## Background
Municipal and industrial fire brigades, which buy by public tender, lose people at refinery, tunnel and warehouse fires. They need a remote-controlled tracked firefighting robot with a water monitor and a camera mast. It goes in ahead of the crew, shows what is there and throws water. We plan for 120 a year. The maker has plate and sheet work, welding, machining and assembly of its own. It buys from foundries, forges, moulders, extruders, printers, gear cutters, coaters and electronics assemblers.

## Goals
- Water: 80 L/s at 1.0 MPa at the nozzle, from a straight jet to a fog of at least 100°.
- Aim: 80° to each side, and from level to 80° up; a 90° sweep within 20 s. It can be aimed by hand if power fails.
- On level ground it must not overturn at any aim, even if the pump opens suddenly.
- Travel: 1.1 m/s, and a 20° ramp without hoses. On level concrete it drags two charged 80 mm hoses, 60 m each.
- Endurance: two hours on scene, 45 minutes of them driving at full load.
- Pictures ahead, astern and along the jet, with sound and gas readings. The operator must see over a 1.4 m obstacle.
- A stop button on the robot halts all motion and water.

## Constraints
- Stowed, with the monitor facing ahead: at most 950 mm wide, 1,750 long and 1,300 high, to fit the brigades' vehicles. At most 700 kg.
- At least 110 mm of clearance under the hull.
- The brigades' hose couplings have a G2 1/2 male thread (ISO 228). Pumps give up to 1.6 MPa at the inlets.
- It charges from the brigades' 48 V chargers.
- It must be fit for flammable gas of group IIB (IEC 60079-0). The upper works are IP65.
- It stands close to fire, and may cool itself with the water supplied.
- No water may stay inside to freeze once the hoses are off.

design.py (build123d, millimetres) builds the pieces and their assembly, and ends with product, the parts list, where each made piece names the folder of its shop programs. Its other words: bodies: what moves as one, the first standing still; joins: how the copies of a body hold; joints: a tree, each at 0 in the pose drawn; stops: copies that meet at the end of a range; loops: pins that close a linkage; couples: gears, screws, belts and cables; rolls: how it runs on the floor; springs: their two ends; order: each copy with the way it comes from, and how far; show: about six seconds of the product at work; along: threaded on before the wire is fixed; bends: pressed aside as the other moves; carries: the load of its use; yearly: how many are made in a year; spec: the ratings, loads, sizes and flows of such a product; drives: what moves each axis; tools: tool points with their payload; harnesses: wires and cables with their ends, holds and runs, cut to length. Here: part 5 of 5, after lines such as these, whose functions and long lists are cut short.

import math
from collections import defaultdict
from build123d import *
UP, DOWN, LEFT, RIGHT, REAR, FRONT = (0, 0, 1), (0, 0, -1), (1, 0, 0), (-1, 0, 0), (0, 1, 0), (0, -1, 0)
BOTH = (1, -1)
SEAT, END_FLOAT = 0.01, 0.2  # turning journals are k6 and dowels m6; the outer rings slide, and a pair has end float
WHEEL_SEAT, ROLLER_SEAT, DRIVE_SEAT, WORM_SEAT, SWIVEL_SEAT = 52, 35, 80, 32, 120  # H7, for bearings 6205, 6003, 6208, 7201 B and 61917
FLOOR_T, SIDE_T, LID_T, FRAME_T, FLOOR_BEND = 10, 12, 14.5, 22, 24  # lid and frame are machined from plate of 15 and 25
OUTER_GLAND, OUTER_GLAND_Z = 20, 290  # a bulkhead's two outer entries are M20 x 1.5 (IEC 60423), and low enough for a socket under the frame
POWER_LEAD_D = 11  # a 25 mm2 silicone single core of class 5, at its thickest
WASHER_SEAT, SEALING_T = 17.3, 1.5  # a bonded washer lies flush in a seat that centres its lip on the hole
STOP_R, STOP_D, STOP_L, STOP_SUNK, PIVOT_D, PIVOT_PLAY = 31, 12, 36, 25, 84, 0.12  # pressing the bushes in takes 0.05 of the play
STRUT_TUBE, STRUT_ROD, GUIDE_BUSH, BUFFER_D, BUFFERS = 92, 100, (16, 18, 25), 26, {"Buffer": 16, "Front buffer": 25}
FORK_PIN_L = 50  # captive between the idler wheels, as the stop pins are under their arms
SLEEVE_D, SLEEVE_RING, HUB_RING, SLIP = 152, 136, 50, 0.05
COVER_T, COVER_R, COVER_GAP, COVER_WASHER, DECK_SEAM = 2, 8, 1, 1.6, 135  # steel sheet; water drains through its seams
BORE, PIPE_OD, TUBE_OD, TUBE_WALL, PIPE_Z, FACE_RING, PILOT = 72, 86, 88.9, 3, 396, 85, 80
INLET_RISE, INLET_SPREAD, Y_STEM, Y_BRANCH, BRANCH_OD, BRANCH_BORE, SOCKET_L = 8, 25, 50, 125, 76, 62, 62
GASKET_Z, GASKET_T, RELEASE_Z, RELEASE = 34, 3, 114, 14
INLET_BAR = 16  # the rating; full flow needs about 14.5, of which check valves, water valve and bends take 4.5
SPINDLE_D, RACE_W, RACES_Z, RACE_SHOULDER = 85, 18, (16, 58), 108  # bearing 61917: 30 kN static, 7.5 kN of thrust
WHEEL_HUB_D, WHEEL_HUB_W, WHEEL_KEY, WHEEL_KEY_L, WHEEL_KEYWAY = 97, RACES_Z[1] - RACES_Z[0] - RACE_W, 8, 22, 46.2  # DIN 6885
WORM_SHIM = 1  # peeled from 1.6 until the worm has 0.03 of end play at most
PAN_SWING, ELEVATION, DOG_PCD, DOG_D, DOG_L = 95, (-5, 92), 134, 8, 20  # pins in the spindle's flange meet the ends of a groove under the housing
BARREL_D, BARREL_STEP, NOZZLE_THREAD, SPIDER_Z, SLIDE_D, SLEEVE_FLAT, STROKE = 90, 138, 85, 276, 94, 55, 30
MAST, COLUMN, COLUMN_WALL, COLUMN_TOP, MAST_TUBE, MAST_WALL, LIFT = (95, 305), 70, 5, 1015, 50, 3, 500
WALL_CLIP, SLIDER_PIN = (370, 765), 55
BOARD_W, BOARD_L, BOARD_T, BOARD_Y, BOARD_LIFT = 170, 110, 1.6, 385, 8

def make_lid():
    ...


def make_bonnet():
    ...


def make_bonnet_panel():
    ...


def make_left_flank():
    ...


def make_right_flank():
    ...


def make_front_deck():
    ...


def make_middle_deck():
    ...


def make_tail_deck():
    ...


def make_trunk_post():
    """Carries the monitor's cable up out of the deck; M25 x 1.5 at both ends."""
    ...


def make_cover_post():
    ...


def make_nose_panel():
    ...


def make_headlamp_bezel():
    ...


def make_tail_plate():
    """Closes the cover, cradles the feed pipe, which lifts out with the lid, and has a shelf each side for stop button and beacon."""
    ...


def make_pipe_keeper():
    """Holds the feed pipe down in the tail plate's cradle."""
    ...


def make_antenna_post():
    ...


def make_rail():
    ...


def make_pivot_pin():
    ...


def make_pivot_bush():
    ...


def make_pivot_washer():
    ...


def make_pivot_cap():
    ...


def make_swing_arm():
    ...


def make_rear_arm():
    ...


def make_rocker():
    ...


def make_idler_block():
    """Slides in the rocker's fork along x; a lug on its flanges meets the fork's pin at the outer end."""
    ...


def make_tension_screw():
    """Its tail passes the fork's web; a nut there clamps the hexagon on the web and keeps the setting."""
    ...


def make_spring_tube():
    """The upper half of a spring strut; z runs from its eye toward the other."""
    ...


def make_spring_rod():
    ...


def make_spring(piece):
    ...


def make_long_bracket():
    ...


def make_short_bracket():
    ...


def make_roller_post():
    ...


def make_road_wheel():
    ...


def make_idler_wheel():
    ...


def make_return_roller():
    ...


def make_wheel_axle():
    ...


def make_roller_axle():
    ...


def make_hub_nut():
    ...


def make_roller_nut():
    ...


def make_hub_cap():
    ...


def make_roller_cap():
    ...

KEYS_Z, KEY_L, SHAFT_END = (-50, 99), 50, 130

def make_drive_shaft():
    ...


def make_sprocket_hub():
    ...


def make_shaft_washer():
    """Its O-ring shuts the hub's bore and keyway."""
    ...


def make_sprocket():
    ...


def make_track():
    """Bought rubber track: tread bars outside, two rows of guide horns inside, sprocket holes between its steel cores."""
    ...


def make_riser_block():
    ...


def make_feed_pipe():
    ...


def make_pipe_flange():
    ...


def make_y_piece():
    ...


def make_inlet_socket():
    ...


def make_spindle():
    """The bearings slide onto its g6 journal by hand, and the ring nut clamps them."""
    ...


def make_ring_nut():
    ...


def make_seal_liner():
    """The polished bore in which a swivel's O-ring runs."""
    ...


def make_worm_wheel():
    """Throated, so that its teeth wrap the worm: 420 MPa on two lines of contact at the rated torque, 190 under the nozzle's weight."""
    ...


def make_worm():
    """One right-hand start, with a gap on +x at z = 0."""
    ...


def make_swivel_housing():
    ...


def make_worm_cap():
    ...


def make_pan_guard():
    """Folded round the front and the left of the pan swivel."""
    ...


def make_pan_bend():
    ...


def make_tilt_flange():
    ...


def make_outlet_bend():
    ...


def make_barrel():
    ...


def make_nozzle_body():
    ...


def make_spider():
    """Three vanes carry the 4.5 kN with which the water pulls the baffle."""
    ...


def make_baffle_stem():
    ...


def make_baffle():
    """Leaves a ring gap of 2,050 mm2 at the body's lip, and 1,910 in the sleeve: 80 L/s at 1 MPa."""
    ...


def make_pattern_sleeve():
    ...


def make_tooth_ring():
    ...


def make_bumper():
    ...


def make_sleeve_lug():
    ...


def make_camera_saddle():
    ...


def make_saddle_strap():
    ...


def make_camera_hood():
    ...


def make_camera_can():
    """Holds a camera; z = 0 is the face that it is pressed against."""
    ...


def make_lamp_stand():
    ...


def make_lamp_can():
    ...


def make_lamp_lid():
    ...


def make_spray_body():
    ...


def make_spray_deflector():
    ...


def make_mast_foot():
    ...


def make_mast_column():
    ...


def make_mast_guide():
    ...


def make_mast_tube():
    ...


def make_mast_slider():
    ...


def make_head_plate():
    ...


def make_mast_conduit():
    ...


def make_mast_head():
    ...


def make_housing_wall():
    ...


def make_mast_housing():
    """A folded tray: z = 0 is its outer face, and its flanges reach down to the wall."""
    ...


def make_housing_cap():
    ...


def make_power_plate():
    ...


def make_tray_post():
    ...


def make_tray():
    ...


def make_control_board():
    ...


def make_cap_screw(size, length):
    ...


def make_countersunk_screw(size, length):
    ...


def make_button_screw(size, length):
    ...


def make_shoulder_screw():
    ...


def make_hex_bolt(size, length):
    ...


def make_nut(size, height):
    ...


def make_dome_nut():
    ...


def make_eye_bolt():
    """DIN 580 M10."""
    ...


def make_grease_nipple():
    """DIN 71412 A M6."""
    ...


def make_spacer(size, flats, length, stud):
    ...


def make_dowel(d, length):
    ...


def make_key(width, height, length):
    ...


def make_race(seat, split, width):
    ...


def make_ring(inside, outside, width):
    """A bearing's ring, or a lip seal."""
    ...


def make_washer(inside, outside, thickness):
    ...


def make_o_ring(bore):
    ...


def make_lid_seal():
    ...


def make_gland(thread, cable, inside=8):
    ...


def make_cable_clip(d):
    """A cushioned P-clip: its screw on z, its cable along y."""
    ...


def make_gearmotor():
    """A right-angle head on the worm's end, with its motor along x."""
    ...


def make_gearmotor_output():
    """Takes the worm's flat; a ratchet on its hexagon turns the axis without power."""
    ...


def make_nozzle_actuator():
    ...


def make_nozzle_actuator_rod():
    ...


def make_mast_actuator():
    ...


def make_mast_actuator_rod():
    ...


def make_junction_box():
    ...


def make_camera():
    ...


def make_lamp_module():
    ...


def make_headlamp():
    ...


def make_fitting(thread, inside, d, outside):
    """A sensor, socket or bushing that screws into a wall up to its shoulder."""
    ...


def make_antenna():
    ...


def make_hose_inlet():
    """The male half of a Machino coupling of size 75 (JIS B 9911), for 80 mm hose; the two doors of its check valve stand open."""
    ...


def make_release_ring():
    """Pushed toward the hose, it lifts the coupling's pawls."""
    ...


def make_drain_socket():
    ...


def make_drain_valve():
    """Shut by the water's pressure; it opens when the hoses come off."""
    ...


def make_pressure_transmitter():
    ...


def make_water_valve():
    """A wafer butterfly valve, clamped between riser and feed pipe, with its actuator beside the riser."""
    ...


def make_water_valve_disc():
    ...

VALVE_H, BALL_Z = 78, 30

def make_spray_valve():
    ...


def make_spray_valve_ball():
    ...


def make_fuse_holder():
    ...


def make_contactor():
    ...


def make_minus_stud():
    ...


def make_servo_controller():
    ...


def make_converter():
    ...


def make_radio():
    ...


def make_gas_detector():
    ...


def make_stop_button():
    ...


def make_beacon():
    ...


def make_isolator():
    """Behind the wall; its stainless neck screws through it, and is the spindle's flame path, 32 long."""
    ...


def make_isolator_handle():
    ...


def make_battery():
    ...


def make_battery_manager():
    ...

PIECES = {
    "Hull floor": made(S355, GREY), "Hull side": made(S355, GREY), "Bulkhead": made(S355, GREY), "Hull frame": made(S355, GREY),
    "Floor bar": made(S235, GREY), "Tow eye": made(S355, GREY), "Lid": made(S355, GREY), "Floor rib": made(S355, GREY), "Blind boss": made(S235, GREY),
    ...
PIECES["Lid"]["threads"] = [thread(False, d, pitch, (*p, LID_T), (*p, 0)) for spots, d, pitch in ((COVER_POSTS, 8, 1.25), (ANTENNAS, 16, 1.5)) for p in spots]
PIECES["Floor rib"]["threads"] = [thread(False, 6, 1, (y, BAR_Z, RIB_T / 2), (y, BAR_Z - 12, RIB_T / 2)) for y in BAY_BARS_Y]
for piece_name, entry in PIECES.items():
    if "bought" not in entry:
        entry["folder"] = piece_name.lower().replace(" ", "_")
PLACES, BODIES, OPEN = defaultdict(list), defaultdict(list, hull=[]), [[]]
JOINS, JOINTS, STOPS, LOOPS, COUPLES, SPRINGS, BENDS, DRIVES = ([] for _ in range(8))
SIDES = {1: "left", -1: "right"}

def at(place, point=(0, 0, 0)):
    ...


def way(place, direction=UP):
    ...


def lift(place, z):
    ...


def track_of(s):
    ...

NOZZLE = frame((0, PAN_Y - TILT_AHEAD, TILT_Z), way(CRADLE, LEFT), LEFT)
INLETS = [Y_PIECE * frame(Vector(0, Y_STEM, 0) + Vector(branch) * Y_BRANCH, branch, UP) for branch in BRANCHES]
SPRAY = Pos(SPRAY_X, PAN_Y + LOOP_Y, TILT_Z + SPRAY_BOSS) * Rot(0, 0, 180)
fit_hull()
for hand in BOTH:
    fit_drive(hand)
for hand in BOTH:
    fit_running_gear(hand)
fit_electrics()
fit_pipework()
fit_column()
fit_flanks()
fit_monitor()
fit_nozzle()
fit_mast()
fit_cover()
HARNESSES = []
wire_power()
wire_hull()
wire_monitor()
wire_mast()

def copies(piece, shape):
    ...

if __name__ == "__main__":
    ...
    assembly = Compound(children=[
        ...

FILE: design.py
        *copies("Drive shaft", make_drive_shaft()),  # Drive shaft
        *copies("Drive key", make_key(12, 8, KEY_L)),  # Drive key
        *copies("Drive ring", make_o_ring(SLEEVE_RING)),  # Drive ring
        *copies("Sealing washer", make_ring(10.7, 17, SEALING_T)),  # Sealing washer
        *copies("Sprocket hub", make_sprocket_hub()),  # Sprocket hub
        *copies("Sprocket", make_sprocket()),  # Sprocket
        *copies("Hex bolt M10x35", make_hex_bolt(10, 35)),  # Hex bolt M10x35
        *copies("Shaft washer", make_shaft_washer()),  # Shaft washer
        *copies("Hub ring", make_o_ring(HUB_RING)),  # Hub ring
        *copies("Shaft sealing washer", make_ring(12.7, 19, 1.5)),  # Shaft sealing washer
        *copies("Hex bolt M12x30", make_hex_bolt(12, 30)),  # Hex bolt M12x30
        *copies("Rail", make_rail()),  # Rail
        *copies("Pivot pin", make_pivot_pin()),  # Pivot pin
        *copies("Stop pin", make_dowel(STOP_D + SEAT, STOP_L)),  # Stop pin
        *copies("Rocker", make_rocker()),  # Rocker
        *copies("Pivot bush", make_pivot_bush()),  # Pivot bush
        *copies("Grease nipple", make_grease_nipple()),  # Grease nipple
        *copies("Spring rod", make_spring_rod()),  # Spring rod
        *copies("Shoulder screw", make_shoulder_screw()),  # Shoulder screw
        *copies("Tension screw", make_tension_screw()),  # Tension screw
        *copies("Lock nut", make_nut(10, 8.4)),  # Lock nut
        *copies("Idler block", make_idler_block()),  # Idler block
        *copies("Fork pin", make_dowel(6 + SEAT, FORK_PIN_L)),  # Fork pin
        *copies("Wheel bearing inner", make_ring(25, 33.6, 15)),  # Wheel bearing inner
        *copies("Wheel bearing outer", make_ring(33.7, 52, 15)),  # Wheel bearing outer
        *copies("Wheel axle", make_wheel_axle()),  # Wheel axle
        *copies("Idler wheel", make_idler_wheel()),  # Idler wheel
        *copies("Hub nut", make_hub_nut()),  # Hub nut
        *copies("Axle nut", make_nut(20, 10)),  # Axle nut
        *copies("Hub cap", make_hub_cap()),  # Hub cap
        *copies("Cap screw M5x30", make_cap_screw(5, 30)),  # Cap screw M5x30
        *copies("Road wheel", make_road_wheel()),  # Road wheel
        *copies("Front buffer", make_ring(15.5, BUFFER_D, BUFFERS["Front buffer"])),  # Front buffer
        *copies("Buffer", make_ring(15.5, BUFFER_D, BUFFERS["Buffer"])),  # Buffer
        *copies("Front spring", make_spring("Front spring")),  # Front spring
        *copies("Spring", make_spring("Spring")),  # Spring
        *copies("Rear spring", make_spring("Rear spring")),  # Rear spring
        *copies("Guide bush", make_ring(GUIDE_BUSH[0], GUIDE_BUSH[1] + 0.05, GUIDE_BUSH[2])),  # Guide bush
        *copies("Spring tube", make_spring_tube()),  # Spring tube
        *copies("Pivot washer", make_pivot_washer()),  # Pivot washer
        *copies("Countersunk screw M10x25", make_countersunk_screw(10, 25)),  # Countersunk screw M10x25
        *copies("Pivot cap", make_pivot_cap()),  # Pivot cap
        *copies("Cap screw M5x16", make_cap_screw(5, 16)),  # Cap screw M5x16
        *copies("Swing arm", make_swing_arm()),  # Swing arm
        *copies("Rear arm", make_rear_arm()),  # Rear arm
        *copies("Long bracket", make_long_bracket()),  # Long bracket
        *copies("Short bracket", make_short_bracket()),  # Short bracket
        *copies("Bracket dowel", make_dowel(STOP_D + SEAT, STOP_L)),  # Bracket dowel
        *copies("Bracket washer", make_washer(10.5, 20, 2)),  # Bracket washer
        *copies("Cap screw M10x45", make_cap_screw(10, 45)),  # Cap screw M10x45
        *copies("Roller post", make_roller_post()),  # Roller post
        *copies("Roller bearing inner", make_ring(17, 22.8, 10)),  # Roller bearing inner
        *copies("Roller bearing outer", make_ring(22.9, 35, 10)),  # Roller bearing outer
        *copies("Roller axle", make_roller_axle()),  # Roller axle
        *copies("Return roller", make_return_roller()),  # Return roller
        *copies("Roller nut", make_roller_nut()),  # Roller nut
        *copies("Roller axle nut", make_nut(16, 8)),  # Roller axle nut
        *copies("Roller cap", make_roller_cap()),  # Roller cap
        *copies("Cap screw M4x30", make_cap_screw(4, 30)),  # Cap screw M4x30
        *copies("Countersunk screw M8x30", make_countersunk_screw(8, 30)),  # Countersunk screw M8x30
        *copies("Hex bolt M10x25", make_hex_bolt(10, 25)),  # Hex bolt M10x25
        *copies("Track", make_track()),  # Track
        *copies("Power gland", make_gland(OUTER_GLAND, POWER_LEAD_D + 1, FLOOR_T)),  # Power gland
        *copies("Signal gland", make_gland(16, 6.8)),  # Signal gland
        *copies("Sense gland", make_gland(OUTER_GLAND, 6.8, FLOOR_T)),  # Sense gland
        *copies("Blanking plug", make_fitting(OUTER_GLAND, FLOOR_T, 24, 5)),  # Blanking plug
        *copies("Isolator", make_isolator()),  # Isolator
        *copies("Isolator handle", make_isolator_handle()),  # Isolator handle
        *copies("Charging socket", make_fitting(25, 22, 48, 52)),  # Charging socket
        *copies("Bushing", make_fitting(25, 14, 32, 14)),  # Bushing
        *copies("Battery", make_battery()),  # Battery
        *copies("Battery manager", make_battery_manager()),  # Battery manager
        *copies("Cap screw M6x14", make_cap_screw(6, 14)),  # Cap screw M6x14
        *copies("Power plate", make_power_plate()),  # Power plate
        *copies("Fuse holder", make_fuse_holder()),  # Fuse holder
        *copies("Cap screw M4x8", make_cap_screw(4, 8)),  # Cap screw M4x8
        *copies("Contactor", make_contactor()),  # Contactor
        *copies("Converter", make_converter()),  # Converter
        *copies("Minus stud", make_minus_stud()),  # Minus stud
        *copies("Tray post", make_tray_post()),  # Tray post
        *copies("Tray", make_tray()),  # Tray
        *copies("Servo controller", make_servo_controller()),  # Servo controller
        *copies("Video radio", make_radio()),  # Video radio
        *copies("Data radio", make_radio()),  # Data radio
        *copies("Board spacer", make_spacer(3, 5.5, BOARD_LIFT, 4)),  # Board spacer
        *copies("Button screw M6x12", make_button_screw(6, 12)),  # Button screw M6x12
        *copies("Control board", make_control_board()),  # Control board
        *copies("Cap screw M3x6", make_cap_screw(3, 6)),  # Cap screw M3x6
        *copies("Lid seal", make_lid_seal()),  # Lid seal
        *copies("Lid", make_lid()),  # Lid
        *copies("Eye bolt", make_eye_bolt()),  # Eye bolt
        *copies("Antenna post", make_antenna_post()),  # Antenna post
        *copies("Antenna", make_antenna()),  # Antenna
        *copies("Cap screw M10x25", make_cap_screw(10, 25)),  # Cap screw M10x25
        *copies("Riser block", make_riser_block()),  # Riser block
        *copies("Flange ring", make_o_ring(FACE_RING)),  # Flange ring
        *copies("Spindle", make_spindle()),  # Spindle
        *copies("Swivel stop", make_dowel(DOG_D + SEAT, DOG_L)),  # Swivel stop
        *copies("Pressure transmitter", make_pressure_transmitter()),  # Pressure transmitter
        *copies("Cap screw M8x30", make_cap_screw(8, 30)),  # Cap screw M8x30
        *copies("Cap screw M10x30", make_cap_screw(10, 30)),  # Cap screw M10x30
        *copies("Feed pipe", make_feed_pipe()),  # Feed pipe
        *copies("Tail plate", make_tail_plate()),  # Tail plate
        *copies("Pipe keeper", make_pipe_keeper()),  # Pipe keeper
        *copies("Water valve", make_water_valve()),  # Water valve
        *copies("Water valve disc", make_water_valve_disc()),  # Water valve disc
        *copies("Cap screw M8x70", make_cap_screw(8, 70)),  # Cap screw M8x70
        *copies("Pipe flange", make_pipe_flange()),  # Pipe flange
        *copies("Drain socket", make_drain_socket()),  # Drain socket
        *copies("Drain valve", make_drain_valve()),  # Drain valve
        *copies("Cap screw M8x20", make_cap_screw(8, 20)),  # Cap screw M8x20
        *copies("Cap screw M8x16", make_cap_screw(8, 16)),  # Cap screw M8x16
        *copies("Y piece", make_y_piece()),  # Y piece
        *copies("Inlet socket", make_inlet_socket()),  # Inlet socket
        *copies("Inlet gasket", make_ring(BRANCH_BORE, 76, GASKET_T)),  # Inlet gasket
        *copies("Hose inlet", make_hose_inlet()),  # Hose inlet
        *copies("Release ring", make_release_ring()),  # Release ring
        *copies("Hex bolt M8x25", make_hex_bolt(8, 25)),  # Hex bolt M8x25
        *copies("Beacon", make_beacon()),  # Beacon
        *copies("Stop button", make_stop_button()),  # Stop button
        *copies("Mast foot", make_mast_foot()),  # Mast foot
        *copies("Mast column", make_mast_column()),  # Mast column
        *copies("Mast actuator", make_mast_actuator()),  # Mast actuator
        *copies("Mast actuator rod", make_mast_actuator_rod()),  # Mast actuator rod
        *copies("Countersunk screw M8x25", make_countersunk_screw(8, 25)),  # Countersunk screw M8x25
        *copies("Nose panel", make_nose_panel()),  # Nose panel
        *copies("Headlamp bezel", make_headlamp_bezel()),  # Headlamp bezel
        *copies("Headlamp", make_headlamp()),  # Headlamp
        *copies("Range sensor", make_fitting(30, 30, 34, 22)),  # Range sensor
        *copies("Microphone", make_fitting(18, 30, 24, 8)),  # Microphone
        *copies("Cover post", make_cover_post()),  # Cover post
        *copies("Left flank", make_left_flank()),  # Left flank
        *copies("Right flank", make_right_flank()),  # Right flank
        *copies("Tail deck", make_tail_deck()),  # Tail deck
        *copies("Middle deck", make_middle_deck()),  # Middle deck
        *copies("Bonnet", make_bonnet()),  # Bonnet
        *copies("Bonnet panel", make_bonnet_panel()),  # Bonnet panel
        *copies("Front deck", make_front_deck()),  # Front deck
        *copies("Trunk post", make_trunk_post()),  # Trunk post
        *copies("Deck gland", make_gland(25, 12.5)),  # Deck gland
        *copies("Gland nut", make_nut(25, 4)),  # Gland nut
        *copies("Cover washer", make_ring(6.4, 18, COVER_WASHER)),  # Cover washer
        *copies("Button screw M6x16", make_button_screw(6, 16)),  # Button screw M6x16
        *copies("Swivel housing", make_swivel_housing()),  # Swivel housing
        *copies("Swivel bearing inner", make_race(SPINDLE_D, 101, RACE_W)),  # Swivel bearing inner
        *copies("Swivel bearing outer", make_race(SWIVEL_SEAT, 101.1, RACE_W)),  # Swivel bearing outer
        *copies("Wheel key", make_key(WHEEL_KEY, 7, WHEEL_KEY_L)),  # Wheel key
        *copies("Worm wheel", make_worm_wheel()),  # Worm wheel
        *copies("Ring nut", make_ring_nut()),  # Ring nut
        *copies("Swivel ring", make_o_ring(77)),  # Swivel ring
        *copies("Worm", make_worm()),  # Worm
        *copies("Worm bearing inner", make_race(12, 18.4, 10)),  # Worm bearing inner
        *copies("Worm bearing outer", make_race(32, 18.5, 10)),  # Worm bearing outer
        *copies("Worm cap", make_worm_cap()),  # Worm cap
        *copies("Worm shim", make_washer(24, 31.8, WORM_SHIM)),  # Worm shim
        *copies("Seal liner", make_seal_liner()),  # Seal liner
        *copies("Cap screw M4x14", make_cap_screw(4, 14)),  # Cap screw M4x14
        *copies("Gearmotor", make_gearmotor()),  # Gearmotor
        *copies("Gearmotor output", make_gearmotor_output()),  # Gearmotor output
        *copies("Cap screw M4x55", make_cap_screw(4, 55)),  # Cap screw M4x55
        *copies("Pan bend", make_pan_bend()),  # Pan bend
        *copies("Tilt flange", make_tilt_flange()),  # Tilt flange
        *copies("Cap screw M6x25", make_cap_screw(6, 25)),  # Cap screw M6x25
        *copies("Outlet bend", make_outlet_bend()),  # Outlet bend
        *copies("Junction box", make_junction_box()),  # Junction box
        *copies("Cap screw M5x50", make_cap_screw(5, 50)),  # Cap screw M5x50
        *copies("Cap screw M8x22", make_cap_screw(8, 22)),  # Cap screw M8x22
        *copies("Pan guard", make_pan_guard()),  # Pan guard
        *copies("Button screw M5x10", make_button_screw(5, 10)),  # Button screw M5x10
        *copies("Spray valve", make_spray_valve()),  # Spray valve
        *copies("Spray valve ball", make_spray_valve_ball()),  # Spray valve ball
        *copies("Spray body", make_spray_body()),  # Spray body
        *copies("Spray deflector", make_spray_deflector()),  # Spray deflector
        *copies("Barrel", make_barrel()),  # Barrel
        *copies("Cap screw M6x60", make_cap_screw(6, 60)),  # Cap screw M6x60
        *copies("Nozzle body", make_nozzle_body()),  # Nozzle body
        *copies("Sleeve ring", make_o_ring(89)),  # Sleeve ring
        *copies("Spider", make_spider()),  # Spider
        *copies("Baffle stem", make_baffle_stem()),  # Baffle stem
        *copies("Baffle", make_baffle()),  # Baffle
        *copies("Dome nut", make_dome_nut()),  # Dome nut
        *copies("Pattern sleeve", make_pattern_sleeve()),  # Pattern sleeve
        *copies("Tooth ring", make_tooth_ring()),  # Tooth ring
        *copies("Cap screw M3x10", make_cap_screw(3, 10)),  # Cap screw M3x10
        *copies("Bumper", make_bumper()),  # Bumper
        *copies("Camera saddle", make_camera_saddle()),  # Camera saddle
        *copies("Camera hood", make_camera_hood()),  # Camera hood
        *copies("Cap screw M5x45", make_cap_screw(5, 45)),  # Cap screw M5x45
        *copies("Camera can", make_camera_can()),  # Camera can
        *copies("Camera", make_camera()),  # Camera
        *copies("Button screw M5x20", make_button_screw(5, 20)),  # Button screw M5x20
        *copies("Cable clip", make_cable_clip(9)),  # Cable clip
        *copies("Saddle strap", make_saddle_strap()),  # Saddle strap
        *copies("Lamp can", make_lamp_can()),  # Lamp can
        *copies("Lamp module", make_lamp_module()),  # Lamp module

        *copies("Lamp lid", make_lamp_lid()),  # Lamp lid
        *copies("Lamp stand", make_lamp_stand()),  # Lamp stand
        *copies("Small clip", make_cable_clip(6)),  # Small clip
        *copies("Nozzle actuator", make_nozzle_actuator()),  # Nozzle actuator
        *copies("Nozzle actuator rod", make_nozzle_actuator_rod()),  # Nozzle actuator rod
        *copies("Sleeve lug", make_sleeve_lug()),  # Sleeve lug
        *copies("Housing wall", make_housing_wall()),  # Housing wall
        *copies("Housing spacer", make_spacer(5, 8, 56, 8)),  # Housing spacer
        *copies("Spacer nut", make_nut(5, 4.7)),  # Spacer nut
        *copies("Gas detector", make_gas_detector()),  # Gas detector
        *copies("Cap screw M4x10", make_cap_screw(4, 10)),  # Cap screw M4x10
        *copies("Detector nut", make_nut(4, 3.2)),  # Detector nut
        *copies("Button screw M5x8", make_button_screw(5, 8)),  # Button screw M5x8
        *copies("Head plate", make_head_plate()),  # Head plate
        *copies("Mast tube", make_mast_tube()),  # Mast tube
        *copies("Mast conduit", make_mast_conduit()),  # Mast conduit
        *copies("Mast guide", make_mast_guide()),  # Mast guide
        *copies("Mast slider", make_mast_slider()),  # Mast slider
        *copies("Slider pin", make_dowel(6, SLIDER_PIN)),  # Slider pin
        *copies("Conduit gland", make_gland(12, 5.8)),  # Conduit gland
        *copies("Mast head", make_mast_head()),  # Mast head
        *copies("Mast housing", make_mast_housing()),  # Mast housing
        *copies("Housing cap", make_housing_cap()),  # Housing cap
    ])

product = {
    "name": "Tracked firefighting robot with water monitor",
    "yearly": 120,
    "pieces": PIECES, "bodies": dict(BODIES), "joins": JOINS, "joints": JOINTS, "stops": STOPS, "loops": LOOPS, "couples": COUPLES,
    "springs": SPRINGS, "bends": BENDS, "drives": DRIVES, "harnesses": HARNESSES, "order": OPEN[0],
    "rolls": {"along": FRONT, "wheels": [[f"{SIDES[s]} road wheel 2", track_of(s)] for s in BOTH]},
    "tools": [{"on": "Pattern sleeve-1", "at": at(lift(NOZZLE, 478)), "payload_kg": 5}],  # a plug-on foam tube
    "carries": [{"on": ["Barrel-1"], "newtons": 3600, "way": way(NOZZLE, DOWN)}],  # the jet's recoil at 80 L/s and 1 MPa; the water valve allows it from 30 degrees up
    "show": [{"move": {"roll": 500, "left sprocket": 273, "right sprocket": 273}, "seconds": 2},
             {"move": {"mast": LIFT, "tilt": 25}, "seconds": 1.5},
             {"move": {"pan": 50, "tilt": -5, "water valve": 90}, "seconds": 1.2},
             {"move": {"pan": -50, "tilt": -30, "sleeve": -STROKE, "water valve": 35}, "seconds": 1.6},
             {"move": {"pan": 0, "tilt": 0, "sleeve": 0, "mast": 0, "water valve": 0}, "seconds": 1.2}],
    "spec": {"grams": 550000,
             "size": [830, 1550, 1172], "volts": 48, "watts": 4300, "ip": 65,  # of the upper works; the hull is sealed for 67
             "mates": [[f"Inlet socket-{k}", "G2 1/2"] for k in (1, 2)],
             "flows": [{"of": "water", "bar": INLET_BAR, "in": at(lift(inlet, 158)), "out": at(NOZZLE, (43.5, 0, 455)), "open": {"water valve": 90}, "shut": {"water valve": 0}} for inlet in INLETS]
             + [{"of": "water", "bar": INLET_BAR, "in": at(lift(INLETS[0], 158)), "out": at(SPRAY, (7.5, 0, VALVE_H + 113)),
                 "open": {"water valve": 90, "spray valve": 0}, "shut": {"water valve": 90, "spray valve": 90}}]},
}
